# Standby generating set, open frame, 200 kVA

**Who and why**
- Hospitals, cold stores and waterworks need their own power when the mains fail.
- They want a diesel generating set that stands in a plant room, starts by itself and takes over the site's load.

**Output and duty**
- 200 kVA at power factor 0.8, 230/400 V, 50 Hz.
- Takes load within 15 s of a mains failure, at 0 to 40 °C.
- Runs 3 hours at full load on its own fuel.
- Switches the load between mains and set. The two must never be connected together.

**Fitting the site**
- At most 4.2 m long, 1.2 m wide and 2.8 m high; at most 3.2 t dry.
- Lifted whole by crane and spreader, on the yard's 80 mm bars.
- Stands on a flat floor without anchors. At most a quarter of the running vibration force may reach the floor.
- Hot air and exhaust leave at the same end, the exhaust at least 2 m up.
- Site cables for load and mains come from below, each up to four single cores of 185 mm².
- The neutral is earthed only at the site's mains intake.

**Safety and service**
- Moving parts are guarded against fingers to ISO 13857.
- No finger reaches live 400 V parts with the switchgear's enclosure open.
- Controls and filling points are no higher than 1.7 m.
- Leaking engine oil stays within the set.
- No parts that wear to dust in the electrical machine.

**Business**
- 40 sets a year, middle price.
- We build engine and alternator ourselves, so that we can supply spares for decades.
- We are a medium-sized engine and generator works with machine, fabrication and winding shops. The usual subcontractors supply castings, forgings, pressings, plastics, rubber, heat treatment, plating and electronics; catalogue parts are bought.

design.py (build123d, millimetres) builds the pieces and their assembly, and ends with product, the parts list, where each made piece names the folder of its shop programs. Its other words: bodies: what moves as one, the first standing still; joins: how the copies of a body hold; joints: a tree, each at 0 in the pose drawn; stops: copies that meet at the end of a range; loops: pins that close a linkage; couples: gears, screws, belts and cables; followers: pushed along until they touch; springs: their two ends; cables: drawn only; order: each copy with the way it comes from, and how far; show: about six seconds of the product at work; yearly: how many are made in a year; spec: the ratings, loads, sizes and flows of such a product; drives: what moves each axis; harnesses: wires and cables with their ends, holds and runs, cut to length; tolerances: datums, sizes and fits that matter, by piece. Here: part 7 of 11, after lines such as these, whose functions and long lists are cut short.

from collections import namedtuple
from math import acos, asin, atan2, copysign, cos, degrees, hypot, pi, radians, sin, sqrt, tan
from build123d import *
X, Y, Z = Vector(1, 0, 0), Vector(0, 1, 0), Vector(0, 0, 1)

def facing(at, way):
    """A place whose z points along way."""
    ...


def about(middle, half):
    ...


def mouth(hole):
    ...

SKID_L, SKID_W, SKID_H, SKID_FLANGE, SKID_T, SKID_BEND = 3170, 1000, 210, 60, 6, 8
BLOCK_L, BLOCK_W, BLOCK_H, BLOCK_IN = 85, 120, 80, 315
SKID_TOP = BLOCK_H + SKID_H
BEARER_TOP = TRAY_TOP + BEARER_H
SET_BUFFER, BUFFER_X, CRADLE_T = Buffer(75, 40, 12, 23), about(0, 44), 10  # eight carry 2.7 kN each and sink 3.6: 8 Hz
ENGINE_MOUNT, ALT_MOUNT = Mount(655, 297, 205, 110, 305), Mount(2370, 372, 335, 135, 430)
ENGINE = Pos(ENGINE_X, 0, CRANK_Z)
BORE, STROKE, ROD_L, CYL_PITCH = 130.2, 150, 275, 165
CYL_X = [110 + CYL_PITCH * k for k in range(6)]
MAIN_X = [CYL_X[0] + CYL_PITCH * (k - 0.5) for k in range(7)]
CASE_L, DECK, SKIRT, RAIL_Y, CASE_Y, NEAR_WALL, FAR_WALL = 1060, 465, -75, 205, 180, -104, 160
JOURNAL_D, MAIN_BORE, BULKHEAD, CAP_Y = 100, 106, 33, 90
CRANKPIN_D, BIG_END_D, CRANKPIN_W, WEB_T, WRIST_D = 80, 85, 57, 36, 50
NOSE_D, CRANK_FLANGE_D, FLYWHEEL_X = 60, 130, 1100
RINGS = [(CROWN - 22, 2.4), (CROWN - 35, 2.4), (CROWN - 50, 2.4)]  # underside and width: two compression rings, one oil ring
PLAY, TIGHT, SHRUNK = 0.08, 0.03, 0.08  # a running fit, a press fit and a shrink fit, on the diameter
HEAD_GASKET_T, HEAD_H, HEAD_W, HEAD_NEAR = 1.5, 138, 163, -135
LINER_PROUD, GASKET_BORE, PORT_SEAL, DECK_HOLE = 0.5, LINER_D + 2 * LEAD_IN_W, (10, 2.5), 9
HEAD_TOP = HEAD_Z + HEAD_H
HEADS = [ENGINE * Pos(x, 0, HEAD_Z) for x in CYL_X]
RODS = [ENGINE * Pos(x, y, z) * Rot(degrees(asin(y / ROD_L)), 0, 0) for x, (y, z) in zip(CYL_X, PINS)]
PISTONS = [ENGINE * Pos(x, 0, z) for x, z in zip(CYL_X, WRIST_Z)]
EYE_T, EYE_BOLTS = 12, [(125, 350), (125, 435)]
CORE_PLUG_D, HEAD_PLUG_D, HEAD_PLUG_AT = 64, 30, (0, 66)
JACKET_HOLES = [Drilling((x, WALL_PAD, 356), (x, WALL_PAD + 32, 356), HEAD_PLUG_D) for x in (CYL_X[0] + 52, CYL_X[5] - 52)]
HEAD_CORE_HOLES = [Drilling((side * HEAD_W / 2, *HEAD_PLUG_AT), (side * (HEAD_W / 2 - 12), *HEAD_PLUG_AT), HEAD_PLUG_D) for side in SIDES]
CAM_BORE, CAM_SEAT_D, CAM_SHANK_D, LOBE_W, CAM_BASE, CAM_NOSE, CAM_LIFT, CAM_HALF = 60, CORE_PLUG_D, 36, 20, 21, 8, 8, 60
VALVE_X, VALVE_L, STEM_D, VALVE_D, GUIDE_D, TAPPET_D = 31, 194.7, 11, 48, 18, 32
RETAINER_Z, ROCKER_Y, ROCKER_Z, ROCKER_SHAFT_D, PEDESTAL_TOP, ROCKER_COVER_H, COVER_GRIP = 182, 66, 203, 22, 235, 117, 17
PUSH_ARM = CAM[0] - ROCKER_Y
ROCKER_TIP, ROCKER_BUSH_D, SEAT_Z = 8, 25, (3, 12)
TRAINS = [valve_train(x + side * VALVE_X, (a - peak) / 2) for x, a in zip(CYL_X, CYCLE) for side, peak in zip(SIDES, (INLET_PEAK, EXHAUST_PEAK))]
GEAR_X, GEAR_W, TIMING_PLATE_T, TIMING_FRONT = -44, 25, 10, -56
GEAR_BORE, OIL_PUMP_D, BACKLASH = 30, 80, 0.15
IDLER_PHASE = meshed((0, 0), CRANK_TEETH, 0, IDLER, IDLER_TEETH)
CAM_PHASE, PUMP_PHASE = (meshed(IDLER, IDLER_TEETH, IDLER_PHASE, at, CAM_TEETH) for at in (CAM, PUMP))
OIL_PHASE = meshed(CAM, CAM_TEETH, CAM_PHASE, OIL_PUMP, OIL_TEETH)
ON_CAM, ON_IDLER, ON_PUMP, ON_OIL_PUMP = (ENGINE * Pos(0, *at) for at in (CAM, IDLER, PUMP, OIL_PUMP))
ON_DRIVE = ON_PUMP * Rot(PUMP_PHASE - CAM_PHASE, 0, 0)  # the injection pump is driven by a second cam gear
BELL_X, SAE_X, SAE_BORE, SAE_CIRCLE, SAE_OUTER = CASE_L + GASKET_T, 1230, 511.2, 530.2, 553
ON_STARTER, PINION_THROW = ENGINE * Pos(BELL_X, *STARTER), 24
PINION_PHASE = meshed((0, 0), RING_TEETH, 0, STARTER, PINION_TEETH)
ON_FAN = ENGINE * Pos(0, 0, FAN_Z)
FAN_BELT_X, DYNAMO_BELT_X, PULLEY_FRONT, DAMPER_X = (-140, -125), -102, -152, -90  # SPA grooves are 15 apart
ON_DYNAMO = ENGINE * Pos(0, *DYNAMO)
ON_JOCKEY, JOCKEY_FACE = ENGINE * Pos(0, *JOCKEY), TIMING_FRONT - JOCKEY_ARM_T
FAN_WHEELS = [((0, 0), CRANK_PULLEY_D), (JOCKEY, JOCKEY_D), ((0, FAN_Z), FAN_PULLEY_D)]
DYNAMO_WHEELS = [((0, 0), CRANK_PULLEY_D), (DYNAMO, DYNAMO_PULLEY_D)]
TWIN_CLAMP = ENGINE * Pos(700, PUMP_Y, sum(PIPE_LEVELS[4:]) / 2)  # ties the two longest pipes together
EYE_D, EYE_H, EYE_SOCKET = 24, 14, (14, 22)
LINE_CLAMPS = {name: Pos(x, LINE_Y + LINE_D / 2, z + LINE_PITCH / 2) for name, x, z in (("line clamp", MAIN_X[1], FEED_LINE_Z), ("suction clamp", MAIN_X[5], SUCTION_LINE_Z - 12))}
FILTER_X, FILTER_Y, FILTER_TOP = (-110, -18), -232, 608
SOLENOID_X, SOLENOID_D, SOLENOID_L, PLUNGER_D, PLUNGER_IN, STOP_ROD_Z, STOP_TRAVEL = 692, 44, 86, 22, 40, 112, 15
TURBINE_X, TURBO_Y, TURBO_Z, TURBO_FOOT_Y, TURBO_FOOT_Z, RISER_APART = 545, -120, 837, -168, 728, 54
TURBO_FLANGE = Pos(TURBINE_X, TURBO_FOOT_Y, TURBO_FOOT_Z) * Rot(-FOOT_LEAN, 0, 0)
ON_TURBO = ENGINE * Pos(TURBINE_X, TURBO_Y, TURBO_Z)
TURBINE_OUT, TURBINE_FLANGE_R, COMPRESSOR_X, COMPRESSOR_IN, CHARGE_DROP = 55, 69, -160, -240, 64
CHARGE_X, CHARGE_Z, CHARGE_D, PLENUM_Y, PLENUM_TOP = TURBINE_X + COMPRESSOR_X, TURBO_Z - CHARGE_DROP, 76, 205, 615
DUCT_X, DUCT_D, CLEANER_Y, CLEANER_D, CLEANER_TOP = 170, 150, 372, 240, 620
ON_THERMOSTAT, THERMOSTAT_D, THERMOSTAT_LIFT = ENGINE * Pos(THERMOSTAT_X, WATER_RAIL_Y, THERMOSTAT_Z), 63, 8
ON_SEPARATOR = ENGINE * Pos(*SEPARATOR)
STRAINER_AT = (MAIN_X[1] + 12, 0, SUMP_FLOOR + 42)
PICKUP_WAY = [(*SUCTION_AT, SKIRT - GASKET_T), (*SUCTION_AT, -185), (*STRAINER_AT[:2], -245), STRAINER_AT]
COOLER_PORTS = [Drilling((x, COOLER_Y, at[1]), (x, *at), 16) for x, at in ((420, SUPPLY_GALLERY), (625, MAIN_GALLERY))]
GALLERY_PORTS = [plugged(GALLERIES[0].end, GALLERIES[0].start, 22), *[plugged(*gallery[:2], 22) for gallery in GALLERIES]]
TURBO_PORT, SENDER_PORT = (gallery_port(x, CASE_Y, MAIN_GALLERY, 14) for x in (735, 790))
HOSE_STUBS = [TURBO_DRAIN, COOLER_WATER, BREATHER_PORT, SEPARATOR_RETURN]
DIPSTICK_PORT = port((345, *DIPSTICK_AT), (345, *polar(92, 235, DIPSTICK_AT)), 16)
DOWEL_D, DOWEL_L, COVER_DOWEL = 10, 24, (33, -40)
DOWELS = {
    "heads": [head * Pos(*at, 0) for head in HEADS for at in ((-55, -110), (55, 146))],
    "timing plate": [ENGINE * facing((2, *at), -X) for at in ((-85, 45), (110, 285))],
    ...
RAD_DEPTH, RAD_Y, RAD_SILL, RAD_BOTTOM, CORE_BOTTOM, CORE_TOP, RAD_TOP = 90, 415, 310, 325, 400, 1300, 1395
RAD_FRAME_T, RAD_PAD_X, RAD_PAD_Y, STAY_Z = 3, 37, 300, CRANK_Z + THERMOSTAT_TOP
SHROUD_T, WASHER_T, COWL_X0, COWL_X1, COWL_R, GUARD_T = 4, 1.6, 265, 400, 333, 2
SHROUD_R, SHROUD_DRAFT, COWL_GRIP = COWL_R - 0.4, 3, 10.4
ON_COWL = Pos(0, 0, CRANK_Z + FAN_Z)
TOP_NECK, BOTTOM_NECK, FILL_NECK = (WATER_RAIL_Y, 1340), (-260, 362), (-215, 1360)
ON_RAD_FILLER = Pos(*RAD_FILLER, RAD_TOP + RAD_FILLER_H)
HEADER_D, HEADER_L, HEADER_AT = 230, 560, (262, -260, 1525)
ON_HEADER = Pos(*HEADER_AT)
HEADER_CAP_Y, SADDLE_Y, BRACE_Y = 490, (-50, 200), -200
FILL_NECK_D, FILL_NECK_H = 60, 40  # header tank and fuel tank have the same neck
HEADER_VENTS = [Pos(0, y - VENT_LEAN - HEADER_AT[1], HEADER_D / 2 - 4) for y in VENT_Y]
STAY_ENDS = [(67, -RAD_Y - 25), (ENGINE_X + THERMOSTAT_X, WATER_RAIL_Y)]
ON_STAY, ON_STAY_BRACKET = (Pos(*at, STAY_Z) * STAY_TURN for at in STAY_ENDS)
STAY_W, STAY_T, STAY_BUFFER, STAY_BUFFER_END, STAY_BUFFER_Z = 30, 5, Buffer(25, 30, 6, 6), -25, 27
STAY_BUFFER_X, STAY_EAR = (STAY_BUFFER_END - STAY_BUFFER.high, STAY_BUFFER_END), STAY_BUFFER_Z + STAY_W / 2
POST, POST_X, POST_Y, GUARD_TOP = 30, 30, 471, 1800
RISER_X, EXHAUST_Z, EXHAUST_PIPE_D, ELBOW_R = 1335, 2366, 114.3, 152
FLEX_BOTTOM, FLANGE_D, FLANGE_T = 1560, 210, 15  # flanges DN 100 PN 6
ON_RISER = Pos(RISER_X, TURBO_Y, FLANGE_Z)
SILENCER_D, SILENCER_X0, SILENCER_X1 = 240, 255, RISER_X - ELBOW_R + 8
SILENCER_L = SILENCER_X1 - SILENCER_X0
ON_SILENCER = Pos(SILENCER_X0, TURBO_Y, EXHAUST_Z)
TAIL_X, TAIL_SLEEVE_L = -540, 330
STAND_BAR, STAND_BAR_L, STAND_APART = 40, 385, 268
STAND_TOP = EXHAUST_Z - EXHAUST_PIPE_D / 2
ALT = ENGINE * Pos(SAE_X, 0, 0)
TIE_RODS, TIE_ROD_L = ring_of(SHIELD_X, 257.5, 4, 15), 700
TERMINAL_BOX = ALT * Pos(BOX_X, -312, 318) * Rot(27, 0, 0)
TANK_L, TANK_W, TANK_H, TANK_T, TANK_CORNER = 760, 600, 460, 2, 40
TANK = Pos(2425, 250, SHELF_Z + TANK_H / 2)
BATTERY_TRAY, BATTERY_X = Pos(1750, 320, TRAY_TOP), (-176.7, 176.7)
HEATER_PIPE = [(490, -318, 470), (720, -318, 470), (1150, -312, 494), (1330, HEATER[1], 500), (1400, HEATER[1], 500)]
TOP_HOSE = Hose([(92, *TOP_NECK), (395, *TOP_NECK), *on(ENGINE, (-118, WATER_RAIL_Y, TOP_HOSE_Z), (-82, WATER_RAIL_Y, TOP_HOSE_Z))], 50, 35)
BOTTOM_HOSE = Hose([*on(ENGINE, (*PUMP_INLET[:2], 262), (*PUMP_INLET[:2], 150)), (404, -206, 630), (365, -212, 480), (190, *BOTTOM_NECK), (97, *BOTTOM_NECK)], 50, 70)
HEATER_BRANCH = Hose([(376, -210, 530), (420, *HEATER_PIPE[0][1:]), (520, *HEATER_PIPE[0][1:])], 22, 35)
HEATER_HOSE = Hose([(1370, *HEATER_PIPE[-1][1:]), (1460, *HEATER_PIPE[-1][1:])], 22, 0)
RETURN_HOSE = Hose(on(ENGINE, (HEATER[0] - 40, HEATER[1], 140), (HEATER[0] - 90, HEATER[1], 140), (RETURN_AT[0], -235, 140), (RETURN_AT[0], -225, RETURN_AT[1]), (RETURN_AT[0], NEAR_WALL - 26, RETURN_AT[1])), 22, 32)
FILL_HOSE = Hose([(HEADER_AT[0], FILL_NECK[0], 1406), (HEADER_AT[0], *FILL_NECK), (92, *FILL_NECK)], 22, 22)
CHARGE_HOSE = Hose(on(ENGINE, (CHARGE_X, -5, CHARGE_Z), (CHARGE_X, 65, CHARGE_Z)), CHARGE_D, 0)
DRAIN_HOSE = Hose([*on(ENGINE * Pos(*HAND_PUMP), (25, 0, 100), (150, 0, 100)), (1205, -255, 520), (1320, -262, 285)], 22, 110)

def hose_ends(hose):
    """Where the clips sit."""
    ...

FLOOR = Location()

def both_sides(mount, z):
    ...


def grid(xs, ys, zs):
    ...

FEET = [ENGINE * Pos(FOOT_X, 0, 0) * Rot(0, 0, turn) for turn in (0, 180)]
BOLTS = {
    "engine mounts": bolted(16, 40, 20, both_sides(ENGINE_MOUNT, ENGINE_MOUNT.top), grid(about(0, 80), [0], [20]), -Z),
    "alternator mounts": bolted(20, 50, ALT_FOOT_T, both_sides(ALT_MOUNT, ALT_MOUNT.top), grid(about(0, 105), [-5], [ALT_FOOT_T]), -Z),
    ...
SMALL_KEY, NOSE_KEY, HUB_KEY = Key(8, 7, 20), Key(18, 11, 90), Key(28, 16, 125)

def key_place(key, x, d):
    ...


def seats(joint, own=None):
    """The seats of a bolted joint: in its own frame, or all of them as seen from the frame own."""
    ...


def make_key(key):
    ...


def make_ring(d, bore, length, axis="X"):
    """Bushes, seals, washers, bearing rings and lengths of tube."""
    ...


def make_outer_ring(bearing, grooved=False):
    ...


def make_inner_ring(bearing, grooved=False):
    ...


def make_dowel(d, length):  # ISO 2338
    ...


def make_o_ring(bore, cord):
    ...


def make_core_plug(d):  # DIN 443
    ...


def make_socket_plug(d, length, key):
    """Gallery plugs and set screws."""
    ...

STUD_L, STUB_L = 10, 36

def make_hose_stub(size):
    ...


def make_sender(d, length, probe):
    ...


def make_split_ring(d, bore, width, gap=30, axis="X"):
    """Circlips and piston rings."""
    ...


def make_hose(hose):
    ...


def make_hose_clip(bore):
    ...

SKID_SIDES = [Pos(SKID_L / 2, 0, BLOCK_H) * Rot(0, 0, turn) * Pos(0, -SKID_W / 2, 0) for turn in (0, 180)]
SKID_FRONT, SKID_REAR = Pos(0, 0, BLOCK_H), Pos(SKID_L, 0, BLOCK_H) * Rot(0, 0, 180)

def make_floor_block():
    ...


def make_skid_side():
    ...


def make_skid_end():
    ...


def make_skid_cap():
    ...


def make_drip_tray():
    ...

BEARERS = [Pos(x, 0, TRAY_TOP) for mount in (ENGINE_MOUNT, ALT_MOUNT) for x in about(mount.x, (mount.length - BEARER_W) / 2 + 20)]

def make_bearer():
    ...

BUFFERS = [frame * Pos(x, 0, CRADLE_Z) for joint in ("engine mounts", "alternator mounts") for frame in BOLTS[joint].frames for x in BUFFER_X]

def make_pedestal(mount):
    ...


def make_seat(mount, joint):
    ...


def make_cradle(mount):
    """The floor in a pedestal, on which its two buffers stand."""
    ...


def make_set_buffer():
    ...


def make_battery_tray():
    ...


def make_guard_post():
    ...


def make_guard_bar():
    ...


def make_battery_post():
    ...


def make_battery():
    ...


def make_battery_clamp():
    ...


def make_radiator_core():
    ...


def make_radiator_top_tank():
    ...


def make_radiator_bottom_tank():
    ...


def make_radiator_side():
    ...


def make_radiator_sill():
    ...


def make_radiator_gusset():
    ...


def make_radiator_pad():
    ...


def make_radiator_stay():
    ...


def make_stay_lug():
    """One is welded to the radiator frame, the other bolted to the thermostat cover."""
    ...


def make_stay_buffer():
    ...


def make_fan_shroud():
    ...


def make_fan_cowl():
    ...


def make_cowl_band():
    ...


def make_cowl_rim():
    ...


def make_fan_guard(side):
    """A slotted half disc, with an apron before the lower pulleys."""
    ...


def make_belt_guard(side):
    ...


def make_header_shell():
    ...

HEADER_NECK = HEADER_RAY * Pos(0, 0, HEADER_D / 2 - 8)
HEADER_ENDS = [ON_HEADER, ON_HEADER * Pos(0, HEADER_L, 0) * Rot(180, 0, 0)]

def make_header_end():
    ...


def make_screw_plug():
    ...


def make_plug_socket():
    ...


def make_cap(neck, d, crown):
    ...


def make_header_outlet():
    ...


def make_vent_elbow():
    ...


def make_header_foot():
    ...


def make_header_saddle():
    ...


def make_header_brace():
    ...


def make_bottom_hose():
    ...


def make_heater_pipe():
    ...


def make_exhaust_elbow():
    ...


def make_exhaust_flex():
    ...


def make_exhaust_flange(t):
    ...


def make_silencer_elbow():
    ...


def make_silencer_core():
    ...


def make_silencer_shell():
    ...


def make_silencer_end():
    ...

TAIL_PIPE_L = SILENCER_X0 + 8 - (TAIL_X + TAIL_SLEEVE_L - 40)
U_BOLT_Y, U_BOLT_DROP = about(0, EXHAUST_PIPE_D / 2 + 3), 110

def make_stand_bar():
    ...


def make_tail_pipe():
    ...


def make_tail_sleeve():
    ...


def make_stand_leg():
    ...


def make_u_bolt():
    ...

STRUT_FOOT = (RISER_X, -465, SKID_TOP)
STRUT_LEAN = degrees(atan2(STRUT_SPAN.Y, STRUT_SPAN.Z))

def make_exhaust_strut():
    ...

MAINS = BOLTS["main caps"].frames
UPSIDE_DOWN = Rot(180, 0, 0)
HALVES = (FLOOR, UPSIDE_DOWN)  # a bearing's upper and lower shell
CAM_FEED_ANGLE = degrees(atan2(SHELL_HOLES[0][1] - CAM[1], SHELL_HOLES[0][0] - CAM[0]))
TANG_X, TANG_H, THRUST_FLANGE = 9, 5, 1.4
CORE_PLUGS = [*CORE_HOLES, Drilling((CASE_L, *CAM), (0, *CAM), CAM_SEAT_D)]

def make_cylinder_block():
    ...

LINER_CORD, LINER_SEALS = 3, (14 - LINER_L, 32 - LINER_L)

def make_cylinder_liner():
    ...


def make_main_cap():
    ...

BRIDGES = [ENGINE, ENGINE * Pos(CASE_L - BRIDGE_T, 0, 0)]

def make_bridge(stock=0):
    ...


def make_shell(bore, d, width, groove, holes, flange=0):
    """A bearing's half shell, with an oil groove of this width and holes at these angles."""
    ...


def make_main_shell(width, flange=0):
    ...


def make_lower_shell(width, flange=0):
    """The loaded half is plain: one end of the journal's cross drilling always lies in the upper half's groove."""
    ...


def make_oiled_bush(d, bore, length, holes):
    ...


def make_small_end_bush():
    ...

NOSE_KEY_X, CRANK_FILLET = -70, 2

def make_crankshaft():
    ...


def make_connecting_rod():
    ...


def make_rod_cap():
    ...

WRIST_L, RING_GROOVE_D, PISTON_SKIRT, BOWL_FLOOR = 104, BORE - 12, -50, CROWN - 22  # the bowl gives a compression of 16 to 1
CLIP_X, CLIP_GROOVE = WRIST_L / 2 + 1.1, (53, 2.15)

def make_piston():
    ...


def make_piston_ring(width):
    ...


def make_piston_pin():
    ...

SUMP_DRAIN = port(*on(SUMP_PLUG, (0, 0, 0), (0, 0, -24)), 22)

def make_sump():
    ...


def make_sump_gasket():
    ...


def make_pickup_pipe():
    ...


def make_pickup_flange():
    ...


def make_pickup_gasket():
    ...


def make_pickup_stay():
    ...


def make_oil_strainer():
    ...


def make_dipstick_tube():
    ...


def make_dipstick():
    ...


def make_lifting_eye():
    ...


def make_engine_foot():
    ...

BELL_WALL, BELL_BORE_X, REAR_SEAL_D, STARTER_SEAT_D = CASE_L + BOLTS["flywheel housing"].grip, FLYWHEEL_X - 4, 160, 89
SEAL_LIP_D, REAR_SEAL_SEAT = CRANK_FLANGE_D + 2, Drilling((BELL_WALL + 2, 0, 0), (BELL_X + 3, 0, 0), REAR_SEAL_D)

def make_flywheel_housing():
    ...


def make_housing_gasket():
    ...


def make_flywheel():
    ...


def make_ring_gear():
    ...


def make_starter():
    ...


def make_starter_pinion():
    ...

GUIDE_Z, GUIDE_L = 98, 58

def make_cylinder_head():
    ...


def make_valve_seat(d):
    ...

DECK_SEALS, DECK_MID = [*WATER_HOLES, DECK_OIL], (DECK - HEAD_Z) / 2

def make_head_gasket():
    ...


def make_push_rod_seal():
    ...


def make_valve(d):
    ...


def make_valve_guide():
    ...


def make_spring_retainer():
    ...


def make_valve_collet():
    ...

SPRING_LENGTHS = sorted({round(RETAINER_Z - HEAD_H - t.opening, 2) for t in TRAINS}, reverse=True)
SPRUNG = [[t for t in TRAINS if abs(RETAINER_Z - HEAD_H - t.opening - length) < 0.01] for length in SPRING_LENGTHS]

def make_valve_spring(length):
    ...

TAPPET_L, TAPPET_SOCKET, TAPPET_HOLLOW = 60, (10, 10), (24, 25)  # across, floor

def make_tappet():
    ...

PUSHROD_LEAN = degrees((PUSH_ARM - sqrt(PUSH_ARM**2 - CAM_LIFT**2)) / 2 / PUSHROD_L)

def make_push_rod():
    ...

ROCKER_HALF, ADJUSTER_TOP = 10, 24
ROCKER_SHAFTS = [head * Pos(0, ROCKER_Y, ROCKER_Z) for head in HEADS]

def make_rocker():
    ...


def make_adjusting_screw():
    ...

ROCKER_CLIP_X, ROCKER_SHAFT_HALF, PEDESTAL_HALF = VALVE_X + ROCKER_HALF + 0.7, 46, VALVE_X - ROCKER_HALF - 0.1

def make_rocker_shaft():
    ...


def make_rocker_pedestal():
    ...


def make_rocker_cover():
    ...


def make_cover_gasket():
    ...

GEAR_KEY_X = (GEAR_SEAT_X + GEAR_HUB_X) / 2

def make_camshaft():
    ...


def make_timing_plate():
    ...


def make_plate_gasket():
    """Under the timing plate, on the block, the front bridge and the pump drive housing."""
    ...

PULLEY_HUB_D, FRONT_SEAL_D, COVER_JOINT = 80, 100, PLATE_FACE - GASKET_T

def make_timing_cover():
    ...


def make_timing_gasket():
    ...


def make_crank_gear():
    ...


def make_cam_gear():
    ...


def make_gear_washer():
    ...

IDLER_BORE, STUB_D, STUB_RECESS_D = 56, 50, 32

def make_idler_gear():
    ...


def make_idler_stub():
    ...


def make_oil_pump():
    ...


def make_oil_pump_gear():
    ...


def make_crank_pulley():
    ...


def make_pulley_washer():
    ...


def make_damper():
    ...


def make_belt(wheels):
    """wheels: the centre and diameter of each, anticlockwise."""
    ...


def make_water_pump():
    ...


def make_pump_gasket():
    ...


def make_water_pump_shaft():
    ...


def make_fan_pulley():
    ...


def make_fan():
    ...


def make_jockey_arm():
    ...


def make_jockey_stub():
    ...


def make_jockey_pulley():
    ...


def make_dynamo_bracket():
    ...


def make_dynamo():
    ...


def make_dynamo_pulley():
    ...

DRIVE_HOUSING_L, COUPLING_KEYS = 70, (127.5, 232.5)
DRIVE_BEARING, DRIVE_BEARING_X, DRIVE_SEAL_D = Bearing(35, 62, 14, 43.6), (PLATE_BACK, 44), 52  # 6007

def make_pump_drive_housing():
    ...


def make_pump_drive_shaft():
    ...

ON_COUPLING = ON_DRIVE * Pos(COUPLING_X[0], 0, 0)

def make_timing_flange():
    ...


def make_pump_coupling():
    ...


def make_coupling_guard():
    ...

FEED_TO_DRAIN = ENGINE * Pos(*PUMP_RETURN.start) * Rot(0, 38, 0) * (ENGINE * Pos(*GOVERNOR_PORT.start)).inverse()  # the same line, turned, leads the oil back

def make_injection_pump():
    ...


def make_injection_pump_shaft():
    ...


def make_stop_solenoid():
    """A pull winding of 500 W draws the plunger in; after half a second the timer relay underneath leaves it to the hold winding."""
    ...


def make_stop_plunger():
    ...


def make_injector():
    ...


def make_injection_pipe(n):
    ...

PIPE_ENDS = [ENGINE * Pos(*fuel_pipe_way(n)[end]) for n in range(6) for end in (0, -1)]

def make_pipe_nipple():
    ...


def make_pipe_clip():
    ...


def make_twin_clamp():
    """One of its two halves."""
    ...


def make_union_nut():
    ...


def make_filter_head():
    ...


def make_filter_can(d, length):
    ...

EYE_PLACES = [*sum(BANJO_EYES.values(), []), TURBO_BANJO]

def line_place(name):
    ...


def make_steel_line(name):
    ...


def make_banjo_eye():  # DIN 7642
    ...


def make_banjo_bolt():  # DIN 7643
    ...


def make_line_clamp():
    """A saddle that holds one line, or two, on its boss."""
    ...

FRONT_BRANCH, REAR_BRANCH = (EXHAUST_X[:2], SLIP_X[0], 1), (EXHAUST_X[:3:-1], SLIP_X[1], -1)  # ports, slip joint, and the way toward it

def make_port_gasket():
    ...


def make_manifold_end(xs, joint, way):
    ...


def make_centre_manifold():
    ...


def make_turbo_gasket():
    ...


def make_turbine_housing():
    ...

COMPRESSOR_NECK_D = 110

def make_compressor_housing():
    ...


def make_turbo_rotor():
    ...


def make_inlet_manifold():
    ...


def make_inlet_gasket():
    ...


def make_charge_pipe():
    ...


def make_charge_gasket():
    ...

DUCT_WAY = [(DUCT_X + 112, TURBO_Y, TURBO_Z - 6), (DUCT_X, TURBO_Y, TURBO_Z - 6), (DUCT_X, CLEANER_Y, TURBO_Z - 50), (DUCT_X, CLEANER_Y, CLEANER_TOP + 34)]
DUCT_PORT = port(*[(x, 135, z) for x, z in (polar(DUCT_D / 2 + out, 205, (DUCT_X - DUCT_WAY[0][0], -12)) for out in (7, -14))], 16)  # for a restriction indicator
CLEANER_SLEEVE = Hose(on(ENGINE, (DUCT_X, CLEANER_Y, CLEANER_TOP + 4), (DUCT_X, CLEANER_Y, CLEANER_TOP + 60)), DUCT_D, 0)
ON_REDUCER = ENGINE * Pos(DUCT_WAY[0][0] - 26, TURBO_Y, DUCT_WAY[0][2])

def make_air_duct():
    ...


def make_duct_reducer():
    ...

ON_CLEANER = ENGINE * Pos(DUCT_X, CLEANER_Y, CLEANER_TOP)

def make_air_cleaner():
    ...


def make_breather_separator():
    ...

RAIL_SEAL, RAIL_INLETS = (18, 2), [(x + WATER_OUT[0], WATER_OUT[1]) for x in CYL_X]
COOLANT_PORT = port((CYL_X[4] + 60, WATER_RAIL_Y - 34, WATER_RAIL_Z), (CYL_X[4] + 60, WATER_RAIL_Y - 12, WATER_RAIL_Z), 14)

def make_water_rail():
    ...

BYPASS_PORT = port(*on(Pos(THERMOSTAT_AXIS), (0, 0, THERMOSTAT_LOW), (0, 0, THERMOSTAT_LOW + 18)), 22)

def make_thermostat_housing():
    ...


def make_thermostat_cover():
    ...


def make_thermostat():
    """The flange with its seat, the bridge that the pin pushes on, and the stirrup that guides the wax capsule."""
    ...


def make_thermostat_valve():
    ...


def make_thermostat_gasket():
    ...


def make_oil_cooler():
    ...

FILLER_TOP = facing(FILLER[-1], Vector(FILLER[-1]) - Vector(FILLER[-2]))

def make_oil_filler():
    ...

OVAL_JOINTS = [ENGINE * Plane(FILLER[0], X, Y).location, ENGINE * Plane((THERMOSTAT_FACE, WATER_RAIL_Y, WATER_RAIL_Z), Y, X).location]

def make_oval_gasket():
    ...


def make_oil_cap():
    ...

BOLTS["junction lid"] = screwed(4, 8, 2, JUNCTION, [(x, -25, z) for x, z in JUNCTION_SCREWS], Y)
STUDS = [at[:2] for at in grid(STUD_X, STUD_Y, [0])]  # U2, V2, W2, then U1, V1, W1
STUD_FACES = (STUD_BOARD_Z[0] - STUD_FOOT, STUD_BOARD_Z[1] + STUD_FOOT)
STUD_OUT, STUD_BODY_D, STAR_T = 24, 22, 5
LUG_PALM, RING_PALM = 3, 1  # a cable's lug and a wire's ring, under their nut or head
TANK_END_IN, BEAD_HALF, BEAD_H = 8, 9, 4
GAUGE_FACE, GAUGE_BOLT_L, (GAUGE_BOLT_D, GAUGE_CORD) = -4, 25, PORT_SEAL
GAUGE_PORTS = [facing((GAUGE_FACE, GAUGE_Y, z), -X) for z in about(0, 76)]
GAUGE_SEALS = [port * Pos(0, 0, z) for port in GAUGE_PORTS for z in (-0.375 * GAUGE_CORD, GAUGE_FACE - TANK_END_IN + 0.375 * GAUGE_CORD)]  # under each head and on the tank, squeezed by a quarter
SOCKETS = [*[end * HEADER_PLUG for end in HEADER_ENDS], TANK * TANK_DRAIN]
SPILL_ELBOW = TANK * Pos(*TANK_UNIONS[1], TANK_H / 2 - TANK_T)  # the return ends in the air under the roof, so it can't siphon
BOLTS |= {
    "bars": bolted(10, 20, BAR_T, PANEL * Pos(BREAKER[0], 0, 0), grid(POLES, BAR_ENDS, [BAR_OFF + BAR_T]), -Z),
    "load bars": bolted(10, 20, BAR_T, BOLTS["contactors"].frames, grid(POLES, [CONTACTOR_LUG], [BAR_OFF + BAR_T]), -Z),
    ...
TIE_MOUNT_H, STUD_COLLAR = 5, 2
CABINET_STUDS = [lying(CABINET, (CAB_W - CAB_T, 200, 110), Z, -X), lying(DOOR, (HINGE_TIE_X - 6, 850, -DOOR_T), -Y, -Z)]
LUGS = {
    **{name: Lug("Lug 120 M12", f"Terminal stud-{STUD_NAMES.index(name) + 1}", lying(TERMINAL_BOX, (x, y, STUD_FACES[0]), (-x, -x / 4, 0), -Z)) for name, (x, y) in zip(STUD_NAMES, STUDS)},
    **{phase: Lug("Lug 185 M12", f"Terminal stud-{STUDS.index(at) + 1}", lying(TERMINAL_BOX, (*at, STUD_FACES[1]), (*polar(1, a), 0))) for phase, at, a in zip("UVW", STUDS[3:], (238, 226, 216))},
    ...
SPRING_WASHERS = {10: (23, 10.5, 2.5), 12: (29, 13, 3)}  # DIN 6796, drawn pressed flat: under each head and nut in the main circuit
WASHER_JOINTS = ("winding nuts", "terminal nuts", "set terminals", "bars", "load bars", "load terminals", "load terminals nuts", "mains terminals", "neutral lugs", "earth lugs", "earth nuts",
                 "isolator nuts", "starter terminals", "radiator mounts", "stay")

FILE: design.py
def fastenings():
    found = {}
    for joint, b in BOLTS.items():
        for seat in seats(joint, FLOOR):
            found.setdefault(f"{b.kind} M{b.d}x{b.length}", []).append((joint, seat))
            if b.nut:
                found.setdefault(f"Nut M{b.d}", []).append((joint + " nuts", seat * Pos(0, 0, -b.grip) * UPSIDE_DOWN))
    found["Nut M10"] += [(f"adjuster {k}", t.rocker * Pos(0, PUSH_ARM, ADJUSTER_TOP)) for k, t in enumerate(TRAINS, 1)]
    found["Nut M6"] += [("U-bolt nuts", facing((POST_X, TURBO_Y + y, STAND_TOP - STAND_BAR), -Z)) for y in U_BOLT_Y]
    found["Nut M12"] = [("tie rod nuts", ALT * facing(at, X)) for at in TIE_RODS]
    found["Nut M12"] += [("buffer nuts", place * Pos(0, 0, -CRADLE_T) * UPSIDE_DOWN) for place in BUFFERS]
    found["Nut M12"] += [("winding nuts", TERMINAL_BOX * facing((*at, STUD_FACES[0] - LUG_PALM), -Z)) for at in STUDS]
    found["Nut M12"] += [("terminal nuts", TERMINAL_BOX * Pos(*at, STUD_FACES[1] + under)) for at, under in zip(STUDS, (STAR_T + LUG_PALM, STAR_T, STAR_T, *[LUG_PALM] * 3))]
    found["Nut M10"] += [(name, stud * Pos(0, 0, STUD_COLLAR + RING_PALM)) for name, stud in zip(("cabinet earth", "door earth"), CABINET_STUDS)]
    found["Nut M10"] += [("gauge nuts", TANK * place * Pos(0, 0, GAUGE_FACE - TANK_END_IN - TANK_T) * UPSIDE_DOWN) for place in GAUGE_PORTS]  # welded in before the tank is closed
    found["Nut M10"] += [(joint, LUGS[name].place * Pos(0, 0, LUG_PALM + rings)) for joint, rings, names in (
        ("earth nuts", 0, ("PE_skid", "PE_strap", "PE_foot")), ("isolator nuts", 0, ("switched", "live")), ("starter terminals", RING_PALM, ("plus",)), ("starter terminals", 0, ("minus",))) for name in names]
    for name, d in (("Bolt M10x20", 10), ("Bolt M10x50", 10), ("Nut M10", 10), ("Nut M12", 12)):
        found.setdefault(f"Conical washer M{d}", []).extend((joint + " washers", place) for joint, place in found[name] if joint in WASHER_JOINTS)
        found[name] = [(joint, place * Pos(0, 0, SPRING_WASHERS[d][2]) if joint in WASHER_JOINTS else place) for joint, place in found[name]]
    return found


FASTENINGS = fastenings()


def copies(part, places):
    return [place * part for place in places]


def mouths(holes, frame=ENGINE):
    return [frame * mouth(hole) for hole in holes]


def round_about(frame, count):
    return [frame * Rot(360 * k / count, 0, 0) for k in range(count)]


def fitted(name):
    return [place for _, place in FASTENINGS[name]]


if __name__ == "__main__":
    assembly = Compound(children=[
        *copies(make_floor_block(), [Pos(at) for at in grid((BLOCK_IN, SKID_L - BLOCK_IN), about(0, (SKID_W - BLOCK_W) / 2), [0])]),  # Floor block
        *copies(make_skid_side(), SKID_SIDES),  # Skid side
        *copies(make_skid_end(), [SKID_FRONT, SKID_REAR]),  # Skid end
        *copies(make_skid_cap(), [side * Pos(x, 0, 0) for side in SKID_SIDES for x in about(0, (SKID_L - SKID_T) / 2)]),  # Skid cap
        Pos(SKID_L / 2, 0, BLOCK_H + SKID_T) * make_drip_tray(),  # Drip tray-1
        *copies(make_bearer(), BEARERS),  # Bearer
        *copies(make_pedestal(ENGINE_MOUNT), both_sides(ENGINE_MOUNT, BEARER_TOP)),  # Engine pedestal
        *copies(make_pedestal(ALT_MOUNT), both_sides(ALT_MOUNT, BEARER_TOP)),  # Alternator pedestal
        *copies(make_seat(ENGINE_MOUNT, "engine mounts"), BOLTS["engine mounts"].frames),  # Engine seat
        *copies(make_seat(ALT_MOUNT, "alternator mounts"), BOLTS["alternator mounts"].frames),  # Alternator seat
        *copies(make_cradle(ENGINE_MOUNT), BOLTS["engine mounts"].frames),  # Engine cradle
        *copies(make_cradle(ALT_MOUNT), BOLTS["alternator mounts"].frames),  # Alternator cradle
        *copies(make_set_buffer(), BUFFERS),  # Set buffer
        *copies(make_guard_post(), [Pos(POST_X, y, SKID_TOP) for y in about(0, POST_Y)]),  # Guard post
        facing((POST_X, -POST_Y - POST / 2, GUARD_TOP - POST / 2), Y) * make_guard_bar(),  # Guard bar-1
        BATTERY_TRAY * make_battery_tray(),  # Battery tray-1
        *copies(make_battery_post(), [seat * Pos(0, 0, -BOLTS["battery clamp"].grip) for seat in seats("battery clamp", FLOOR)]),  # Battery post
        *copies(make_battery(), [BATTERY_TRAY * Pos(x, 0, 3) for x in BATTERY_X]),  # Battery
        BATTERY_TRAY * make_battery_clamp(),  # Battery clamp-1
        Pos(RAD_DEPTH / 2, 0, CORE_BOTTOM) * make_radiator_core(),  # Radiator core-1
        FLOOR * make_radiator_top_tank(),  # Radiator top tank-1
        FLOOR * make_radiator_bottom_tank(),  # Radiator bottom tank-1
        *copies(make_radiator_side(), BOLTS["radiator sides"].frames),  # Radiator side
        Pos(0, 0, RAD_SILL) * make_radiator_sill(),  # Radiator sill-1
        *copies(make_radiator_gusset(), [Pos(-RAD_FRAME_T / 2, 0, RAD_SILL) * Rot(0, 0, turn) * Pos(0, -RAD_Y, 0) for turn in (0, 180)]),  # Radiator gusset
        *copies(make_radiator_pad(), [Pos(RAD_PAD_X, y, SKID_TOP) for y in about(0, RAD_PAD_Y)]),  # Radiator pad
        *copies(make_stay_lug(), [Pos(*STAY_ENDS[0], STAY_Z) * Rot(0, 0, -90) * UPSIDE_DOWN, ON_STAY_BRACKET]),  # Stay lug
        ON_STAY * make_radiator_stay(),  # Radiator stay-1
        ON_STAY_BRACKET * facing((STAY_BUFFER_X[0], 0, STAY_BUFFER_Z), X) * make_stay_buffer(),  # Stay buffer-1
        ON_COWL * make_fan_shroud(),  # Fan shroud-1
        *copies(make_ring(12, 6.4, WASHER_T, "Z"), [seat * Pos(0, 0, -WASHER_T - under) for j, under in (("shroud", 0), ("cowl", COWL_GRIP)) for seat in seats(j, FLOOR)]),  # Washer M6
        ON_COWL * make_fan_cowl(),  # Fan cowl-1
        ON_COWL * make_cowl_band(),  # Cowl band-1
        ON_COWL * make_cowl_rim(),  # Cowl rim-1
        ON_COWL * make_fan_guard(-1),  # Near fan guard-1
        ON_COWL * make_fan_guard(1),  # Far fan guard-1
        ON_COWL * make_belt_guard(-1),  # Near belt guard-1
        ON_COWL * make_belt_guard(1),  # Far belt guard-1
        ON_HEADER * make_header_shell(),  # Header shell-1
        *copies(make_header_end(), HEADER_ENDS),  # Header end
        *copies(make_plug_socket(), SOCKETS),  # Plug socket
        *copies(make_screw_plug(), [*[socket * Pos(0, 0, STUD_L) for socket in SOCKETS], ENGINE * Pos(*DUCT_WAY[0]) * mouth(DUCT_PORT)]),  # Screw plug
        Pos(HEADER_AT[0], FILL_NECK[0], HEADER_AT[2] - HEADER_D / 2 - 26) * make_header_outlet(),  # Header outlet-1
        *copies(make_vent_elbow(), [*[ON_HEADER * vent for vent in HEADER_VENTS], SPILL_ELBOW]),  # Vent elbow
        *copies(make_cap(FILL_NECK_D, 74, 5), [ON_HEADER * HEADER_NECK * Pos(0, 0, FILL_NECK_H), ON_RAD_FILLER]),  # Pressure cap
        FLOOR * make_header_foot(),  # Header foot-1
        *copies(make_header_saddle(), [Pos(HEADER_AT[0], y, HEADER_AT[2]) for y in SADDLE_Y]),  # Header saddle
        Pos(HEADER_AT[0], BRACE_Y, HEADER_AT[2]) * make_header_brace(),  # Header brace-1
        Pos(*TOP_HOSE.way[0]) * make_hose(TOP_HOSE),  # Top hose-1
        Pos(*FILL_HOSE.way[0]) * make_hose(FILL_HOSE),  # Fill hose-1
        Pos(*HEATER_HOSE.way[0]) * make_hose(HEATER_HOSE),  # Heater hose-1
        Pos(*RETURN_HOSE.way[0]) * make_hose(RETURN_HOSE),  # Return hose-1
        Pos(*DRAIN_HOSE.way[0]) * make_hose(DRAIN_HOSE),  # Drain hose-1
        Pos(*CHARGE_HOSE.way[0]) * make_hose(CHARGE_HOSE),  # Charge hose-1
        Pos(*BOTTOM_HOSE.way[0]) * make_bottom_hose(),  # Bottom hose-1
        *copies(make_hose_clip(TOP_HOSE.bore), hose_ends(TOP_HOSE) + hose_ends(BOTTOM_HOSE)),  # Hose clip 58

        *copies(make_hose_clip(FILL_HOSE.bore), [*hose_ends(FILL_HOSE), *hose_ends(HEATER_HOSE), *hose_ends(RETURN_HOSE), hose_ends(DRAIN_HOSE)[0], hose_ends(HEATER_BRANCH)[1]]),  # Hose clip 30
        *copies(make_hose_clip(CHARGE_D), hose_ends(CHARGE_HOSE)),  # Hose clip 84
        Pos(*HEATER_PIPE[0]) * make_heater_pipe(),  # Heater pipe-1
        ON_TURBO * make_exhaust_elbow(),  # Exhaust elbow-1
        Pos(RISER_X, TURBO_Y, FLEX_BOTTOM) * make_exhaust_flex(),  # Exhaust flex-1
        *copies(make_exhaust_flange(FLANGE_T), [ON_RISER, ON_RISER * Pos(0, 0, FLANGE_T + 2)]),  # Exhaust flange
        ON_RISER * Pos(0, 0, FLANGE_T) * make_exhaust_flange(2),  # Exhaust gasket-1
        Pos(RISER_X, TURBO_Y, EXHAUST_Z) * make_silencer_elbow(),  # Silencer elbow-1
        ON_SILENCER * make_silencer_shell(),  # Silencer shell-1
        *copies(make_silencer_end(), [ON_SILENCER * Pos(x, 0, 0) for x in (8, SILENCER_L - 11)]),  # Silencer end
        ON_SILENCER * Pos(11, 0, 0) * make_ring(SILENCER_D - 4, 112, SILENCER_L - 22),  # Silencer wool-1
        ON_SILENCER * Pos(11, 0, 0) * make_silencer_core(),  # Silencer core-1
        ON_SILENCER * Pos(8 - TAIL_PIPE_L, 0, 0) * make_tail_pipe(),  # Tail pipe-1
        Pos(TAIL_X, TURBO_Y, EXHAUST_Z) * make_tail_sleeve(),  # Tail sleeve-1
        *copies(make_stand_leg(), [Pos(POST_X, y, GUARD_TOP) for y in about(TURBO_Y, STAND_APART / 2)]),  # Stand leg
        Pos(POST_X, TURBO_Y, STAND_TOP - STAND_BAR / 2) * make_stand_bar(),  # Stand bar-1
        Pos(POST_X, TURBO_Y, EXHAUST_Z) * make_u_bolt(),  # U-bolt-1
        Pos(*STRUT_FOOT) * Rot(-STRUT_LEAN, 0, 0) * make_exhaust_strut(),  # Exhaust strut-1
        ENGINE * make_cylinder_block(),  # Cylinder block-1
        *copies(make_cylinder_liner(), [ENGINE * Pos(x, 0, DECK) for x in CYL_X]),  # Cylinder liner
        *copies(make_o_ring(141, LINER_CORD), [ENGINE * Pos(x, 0, DECK + z) for x in CYL_X for z in LINER_SEALS]),  # Liner seal
        *copies(make_core_plug(CORE_PLUG_D + TIGHT), mouths(CORE_PLUGS)),  # Core plug
        *copies(make_core_plug(HEAD_PLUG_D + TIGHT), [place for head in HEADS for place in mouths(HEAD_CORE_HOLES, head)] + mouths(JACKET_HOLES)),  # Head plug
        *copies(make_socket_plug(22, STUD_L, 10), mouths(GALLERY_PORTS)),  # Gallery plug M22
        *copies(make_hose_stub(22), mouths([*HOSE_STUBS, BYPASS_PORT, SUMP_DRAIN])),  # Hose stub
        ENGINE * mouth(SENDER_PORT) * make_sender(45, 52, 2),  # Oil sender-1
        *copies(make_dowel(DOWEL_D, DOWEL_L), [place * Pos(0, 0, -DOWEL_L / 2) for places in DOWELS.values() for place in places]),  # Dowel
        *copies(make_oiled_bush(CAM_SEAT_D, CAM_BORE, 30, (CAM_FEED_ANGLE, 90)), [ON_CAM * Pos(x, 0, 0) for x in MAIN_X]),  # Cam bush
        *copies(make_lifting_eye(), [ENGINE * Pos(x, 0, 0) for x in (-EYE_T, CASE_L)]),  # Lifting eye
        *copies(make_main_cap(), MAINS),  # Main cap
        *copies(make_bridge(), BRIDGES),  # Crankcase bridge
        ENGINE * make_plate_gasket(),  # Plate gasket-1
        ENGINE * make_housing_gasket(),  # Housing gasket-1
        *copies(make_main_shell(BULKHEAD - 2), MAINS[:3] + MAINS[4:]),  # Main shell
        *copies(make_lower_shell(BULKHEAD - 2), [main * UPSIDE_DOWN for main in MAINS]),  # Lower main shell
        MAINS[3] * make_main_shell(BULKHEAD, THRUST_FLANGE),  # Thrust shell-1
        *copies(make_shell(CRANKPIN_D, BIG_END_D, 52, 4, (90,)), [rod * half for rod in RODS for half in HALVES]),  # Rod shell
        ENGINE * make_crankshaft(),  # Crankshaft-1
        ENGINE * key_place(NOSE_KEY, NOSE_KEY_X, NOSE_D) * make_key(NOSE_KEY),  # Crank key-1
        *copies(make_connecting_rod(), RODS),  # Connecting rod
        *copies(make_rod_cap(), RODS),  # Rod cap
        *copies(make_small_end_bush(), [rod * Pos(0, 0, ROD_L) for rod in RODS]),  # Small end bush
        *copies(make_piston(), PISTONS),  # Piston
        *copies(make_piston_pin(), [piston * Pos(-WRIST_L / 2, 0, 0) for piston in PISTONS]),  # Piston pin
        *copies(make_split_ring(CLIP_GROOVE[0], 46, 2), [piston * Pos(x - 1, 0, 0) for piston in PISTONS for x in about(0, CLIP_X)]),  # Pin circlip
        *copies(make_piston_ring(RINGS[0][1]), [piston * Pos(0, 0, z) for piston in PISTONS for z, _ in RINGS[:2]]),  # Piston ring
        *copies(make_piston_ring(RINGS[2][1]), [piston * Pos(0, 0, RINGS[2][0]) for piston in PISTONS]),  # Oil ring
        ENGINE * make_sump(),  # Sump-1
        ENGINE * make_sump_gasket(),  # Sump gasket-1
        ENGINE * Pos(*PICKUP_WAY[0]) * make_pickup_pipe(),  # Pickup pipe-1
        ENGINE * make_pickup_flange(),  # Pickup flange-1
        ENGINE * make_pickup_gasket(),  # Pickup gasket-1
        MAINS[1] * make_pickup_stay(),  # Pickup stay-1
        ENGINE * Pos(*STRAINER_AT) * make_oil_strainer(),  # Oil strainer-1
        ENGINE * mouth(DIPSTICK_PORT) * make_dipstick_tube(),  # Dipstick tube-1
        ENGINE * mouth(DIPSTICK_PORT) * make_dipstick(),  # Dipstick-1
        *copies(make_engine_foot(), FEET),  # Engine foot
        ENGINE * make_flywheel_housing(),  # Flywheel housing-1
        ENGINE * Pos(*REAR_SEAL_SEAT.end) * make_ring(REAR_SEAL_D + TIGHT, CRANK_FLANGE_D, 12),  # Rear seal-1
        ENGINE * make_flywheel(),  # Flywheel-1
        ENGINE * Pos(FLYWHEEL_X, 0, 0) * make_ring_gear(),  # Ring gear-1
        ON_STARTER * make_starter(),  # Starter-1
        ON_STARTER * Pos(-60, 0, 0) * make_ring(16 - PLAY, 0, 126),  # Starter shaft-1
        ON_STARTER * Pos(FLYWHEEL_X - BELL_X - PINION_THROW, 0, 0) * Rot(PINION_PHASE, 0, 0) * make_starter_pinion(),  # Starter pinion-1
        *copies(make_cylinder_head(), HEADS),  # Cylinder head
        *copies(make_head_gasket(), HEADS),  # Head gasket
        *copies(make_o_ring(*PORT_SEAL), [TANK * place for place in GAUGE_SEALS] + [head * Pos(*at, DECK_MID) for head in HEADS for at in DECK_SEALS]),  # Port seal
        *copies(make_push_rod_seal(), HEADS),  # Push rod seal
        *copies(make_valve_seat(VALVE_D), [t.seat for t in TRAINS]),  # Valve seat
        *copies(make_valve(VALVE_D), [t.valve for t in TRAINS[::2]]),  # Inlet valve
        *copies(make_valve(VALVE_D), [t.valve for t in TRAINS[1::2]]),  # Exhaust valve
        *copies(make_valve_guide(), [t.seat * Pos(0, 0, GUIDE_Z) for t in TRAINS]),  # Valve guide
        *copies(make_spring_retainer(), [t.valve * Pos(0, 0, RETAINER_Z) for t in TRAINS]),  # Spring retainer
        *copies(make_valve_collet(), [t.valve * Rot(0, 0, turn) for t in TRAINS for turn in (0, 180)]),  # Valve collet
        *copies(make_valve_spring(SPRING_LENGTHS[0]), [t.seat * Pos(0, 0, HEAD_H) for t in SPRUNG[0]]),  # Valve spring
        *copies(make_valve_spring(SPRING_LENGTHS[1]), [t.seat * Pos(0, 0, HEAD_H) for t in SPRUNG[1]]),  # Valve spring open
        *copies(make_tappet(), [t.tappet for t in TRAINS]),  # Tappet
        *copies(make_push_rod(), [t.tappet * Pos(0, 0, TAPPET_SOCKET[1]) * Rot(PUSHROD_LEAN, 0, 0) for t in TRAINS]),  # Push rod
        *copies(make_rocker(), [t.rocker for t in TRAINS]),  # Rocker
        *copies(make_adjusting_screw(), [t.rocker * Pos(0, PUSH_ARM, 0) for t in TRAINS]),  # Adjusting screw
        *copies(make_ring(ROCKER_BUSH_D + TIGHT, ROCKER_SHAFT_D, 2 * ROCKER_HALF), [t.rocker * Pos(-ROCKER_HALF, 0, 0) for t in TRAINS]),  # Rocker bush
        *copies(make_socket_plug(8, 8, 4), [shaft * facing((ROCKER_SHAFT_HALF, 0, 0), X) for shaft in ROCKER_SHAFTS]),  # Shaft plug
        *copies(make_rocker_shaft(), ROCKER_SHAFTS),  # Rocker shaft
        *copies(make_split_ring(27, 21, 1.2), [shaft * Pos(x - 0.6, 0, 0) for shaft in ROCKER_SHAFTS for x in about(0, ROCKER_CLIP_X)]),  # Rocker circlip
        *copies(make_rocker_pedestal(), HEADS),  # Rocker pedestal
        *copies(make_rocker_cover(), HEADS),  # Rocker cover
        *copies(make_cover_gasket(), HEADS),  # Cover gasket
        ON_CAM * make_camshaft(),  # Camshaft-1
        ENGINE * make_timing_plate(),  # Timing plate-1
        ENGINE * make_timing_cover(),  # Timing cover-1
        ENGINE * make_timing_gasket(),  # Timing gasket-1
        ENGINE * Pos(TIMING_FRONT, 0, 0) * make_ring(FRONT_SEAL_D + TIGHT, PULLEY_HUB_D, 7),  # Front seal-1
        ENGINE * Pos(GEAR_X, 0, 0) * make_crank_gear(),  # Crank gear-1
        *copies(make_cam_gear(), [shaft * Pos(GEAR_X, 0, 0) * Rot(CAM_PHASE, 0, 0) for shaft in (ON_CAM, ON_DRIVE)]),  # Cam gear
        *copies(make_gear_washer(), [shaft * Pos(GEAR_X + 4, 0, 0) for shaft in (ON_CAM, ON_PUMP)]),  # Gear washer
        *copies(make_key(SMALL_KEY), [shaft * key_place(SMALL_KEY, x, GEAR_BORE) for shaft, x in zip((ON_CAM, ON_DRIVE, ON_DRIVE, ON_DRIVE), (GEAR_KEY_X, GEAR_KEY_X, *COUPLING_KEYS))]),  # Small key
        ON_IDLER * Pos(GEAR_X, 0, 0) * Rot(IDLER_PHASE, 0, 0) * make_idler_gear(),  # Idler gear-1
        ON_IDLER * Pos(GEAR_X + 0.5, 0, 0) * make_ring(IDLER_BORE + TIGHT, STUB_D, 32),  # Idler bush-1
        ON_IDLER * make_idler_stub(),  # Idler stub-1
        ON_OIL_PUMP * make_oil_pump(),  # Oil pump-1
        ON_OIL_PUMP * Rot(OIL_PHASE, 0, 0) * make_oil_pump_gear(),  # Oil pump gear-1
        ENGINE * make_crank_pulley(),  # Crank pulley-1
        ENGINE * Pos(PULLEY_FRONT + 15, 0, 0) * make_pulley_washer(),  # Pulley washer-1
        ENGINE * make_damper(),  # Damper-1
        *copies(make_belt(FAN_WHEELS), [ENGINE * Pos(x, 0, 0) for x in FAN_BELT_X]),  # Fan belt
        ENGINE * Pos(DYNAMO_BELT_X, 0, 0) * make_belt(DYNAMO_WHEELS),  # Dynamo belt-1
        ON_FAN * make_water_pump(),  # Water pump-1
        ON_FAN * make_pump_gasket(),  # Pump gasket-1
        ON_FAN * make_water_pump_shaft(),  # Water pump shaft-1
        ON_FAN * make_fan_pulley(),  # Fan pulley-1
        ON_FAN * make_fan(),  # Fan-1
        ENGINE * make_jockey_arm(),  # Jockey arm-1
        ON_JOCKEY * make_jockey_stub(),  # Jockey stub-1
        ON_JOCKEY * make_jockey_pulley(),  # Jockey pulley-1
        ON_DYNAMO * make_dynamo_bracket(),  # Dynamo bracket-1
        ON_DYNAMO * make_dynamo(),  # Dynamo-1
        ON_DYNAMO * make_dynamo_pulley(),  # Dynamo pulley-1
        ON_PUMP * make_pump_drive_housing(),  # Pump drive housing-1
        ON_DRIVE * make_pump_drive_shaft(),  # Pump drive shaft-1
        *copies(make_outer_ring(DRIVE_BEARING, grooved=True), [ON_PUMP * facing((x, 0, 0), X) for x in DRIVE_BEARING_X]),  # Drive bearing outer ring
        *copies(make_inner_ring(DRIVE_BEARING, grooved=True), [ON_PUMP * facing((x, 0, 0), X) for x in DRIVE_BEARING_X]),  # Drive bearing inner ring
        ON_PUMP * Pos(DRIVE_HOUSING_L - 8, 0, 0) * make_ring(DRIVE_SEAL_D + TIGHT, DRIVE_BEARING.bore, 7),  # Drive seal-1
        ON_COUPLING * make_timing_flange(),  # Timing flange-1
        ON_COUPLING * make_pump_coupling(),  # Pump coupling-1
        ON_PUMP * make_coupling_guard(),  # Coupling guard-1
        ON_PUMP * make_injection_pump(),  # Injection pump-1
        ON_DRIVE * make_injection_pump_shaft(),  # Injection pump shaft-1
        ON_PUMP * make_stop_solenoid(),  # Stop solenoid-1
        ON_PUMP * Pos(0, 0, STOP_ROD_Z) * make_stop_plunger(),  # Stop plunger-1
        *copies(make_injector(), HEADS),  # Injector
        PIPE_ENDS[0] * make_injection_pipe(0),  # Injection pipe A-1
        PIPE_ENDS[2] * make_injection_pipe(1),  # Injection pipe B-1
        PIPE_ENDS[4] * make_injection_pipe(2),  # Injection pipe C-1
        PIPE_ENDS[6] * make_injection_pipe(3),  # Injection pipe D-1
        PIPE_ENDS[8] * make_injection_pipe(4),  # Injection pipe E-1
        PIPE_ENDS[10] * make_injection_pipe(5),  # Injection pipe F-1
        *copies(make_pipe_nipple(), PIPE_ENDS),  # Pipe nipple
        line_place("Filtered fuel line") * make_steel_line("Filtered fuel line"),  # Filtered fuel line-1
        line_place("Fuel feed line") * make_steel_line("Fuel feed line"),  # Fuel feed line-1
        line_place("Fuel suction line") * make_steel_line("Fuel suction line"),  # Fuel suction line-1
        *copies(make_steel_line("Pump oil line"), [shift * line_place("Pump oil line") for shift in (FLOOR, FEED_TO_DRAIN)]),  # Pump oil line
        line_place("Gear oil line") * make_steel_line("Gear oil line"),  # Gear oil line-1
        *copies(make_banjo_eye(), EYE_PLACES),  # Banjo eye
        *copies(make_banjo_bolt(), [eye * Pos(0, 0, EYE_H) for eye in EYE_PLACES]),  # Banjo bolt
        *copies(make_line_clamp(), [ENGINE * place for place in LINE_CLAMPS.values()]),  # Line clamp
        *copies(make_union_nut(), PIPE_ENDS),  # Union nut
        *copies(make_pipe_clip(), HEADS),  # Pipe clip
        *copies(make_twin_clamp(), round_about(TWIN_CLAMP, 2)),  # Twin clamp
        ENGINE * make_filter_head(),  # Filter head-1
        *copies(make_filter_can(82, 130), [ENGINE * Pos(x, FILTER_Y, FILTER_TOP) for x in FILTER_X]),  # Fuel filter
        ENGINE * make_manifold_end(*FRONT_BRANCH),  # Front manifold-1
        ENGINE * make_manifold_end(*REAR_BRANCH),  # Rear manifold-1
        ENGINE * make_centre_manifold(),  # Centre manifold-1
        *copies(make_port_gasket(), [ENGINE * Pos(x - CYL_X[0], 0, 0) for x in CYL_X]),  # Port gasket
        ENGINE * TURBO_FLANGE * make_turbo_gasket(),  # Turbo gasket-1
        ON_TURBO * make_turbine_housing(),  # Turbine housing-1
        ON_TURBO * make_compressor_housing(),  # Compressor housing-1
        ON_TURBO * make_turbo_rotor(),  # Turbo rotor-1
        ENGINE * make_inlet_manifold(),  # Inlet manifold-1
        ENGINE * make_inlet_gasket(),  # Inlet gasket-1
        ENGINE * make_charge_pipe(),  # Charge pipe-1
        ENGINE * make_charge_gasket(),  # Charge gasket-1
        ENGINE * Pos(*DUCT_WAY[0]) * make_air_duct(),  # Air duct-1
        ON_REDUCER * make_duct_reducer(),  # Duct reducer-1
        Pos(*CLEANER_SLEEVE.way[0]) * make_hose(CLEANER_SLEEVE),  # Cleaner sleeve-1
        *copies(make_hose_clip(DUCT_D), [ON_REDUCER * facing((11, 0, 0), X), *hose_ends(CLEANER_SLEEVE)]),  # Hose clip 158
        ON_TURBO * facing((COMPRESSOR_IN + 19, 0, 0), X) * make_hose_clip(COMPRESSOR_NECK_D),  # Hose clip 118-1
        ON_CLEANER * make_air_cleaner(),  # Air cleaner-1
        ON_SEPARATOR * make_breather_separator(),  # Breather separator-1
        ENGINE * make_water_rail(),  # Water rail-1
        ENGINE * make_thermostat_housing(),  # Thermostat housing-1
        *copies(make_o_ring(*RAIL_SEAL), [ENGINE * Pos(*at, HEAD_TOP + 0.4 * RAIL_SEAL[1]) for at in RAIL_INLETS] + [place * Pos(0, 0, 0.4 * RAIL_SEAL[1]) for place in mouths(COOLER_PORTS)]),  # Rail seal
        ENGINE * mouth(COOLANT_PORT) * make_sender(18, 20, 14),  # Coolant sender-1
        ON_THERMOSTAT * make_thermostat(),  # Thermostat-1
        ON_THERMOSTAT * make_thermostat_valve(),  # Thermostat valve-1
        ON_THERMOSTAT * make_thermostat_gasket(),  # Thermostat gasket-1
        ENGINE * make_thermostat_cover(),  # Thermostat cover-1
        ENGINE * make_oil_cooler(),  # Oil cooler-1
        ENGINE * make_oil_filler(),  # Oil filler-1
        *copies(make_oval_gasket(), OVAL_JOINTS),  # Oval gasket
        ENGINE * FILLER_TOP * make_oil_cap(),  # Oil cap-1
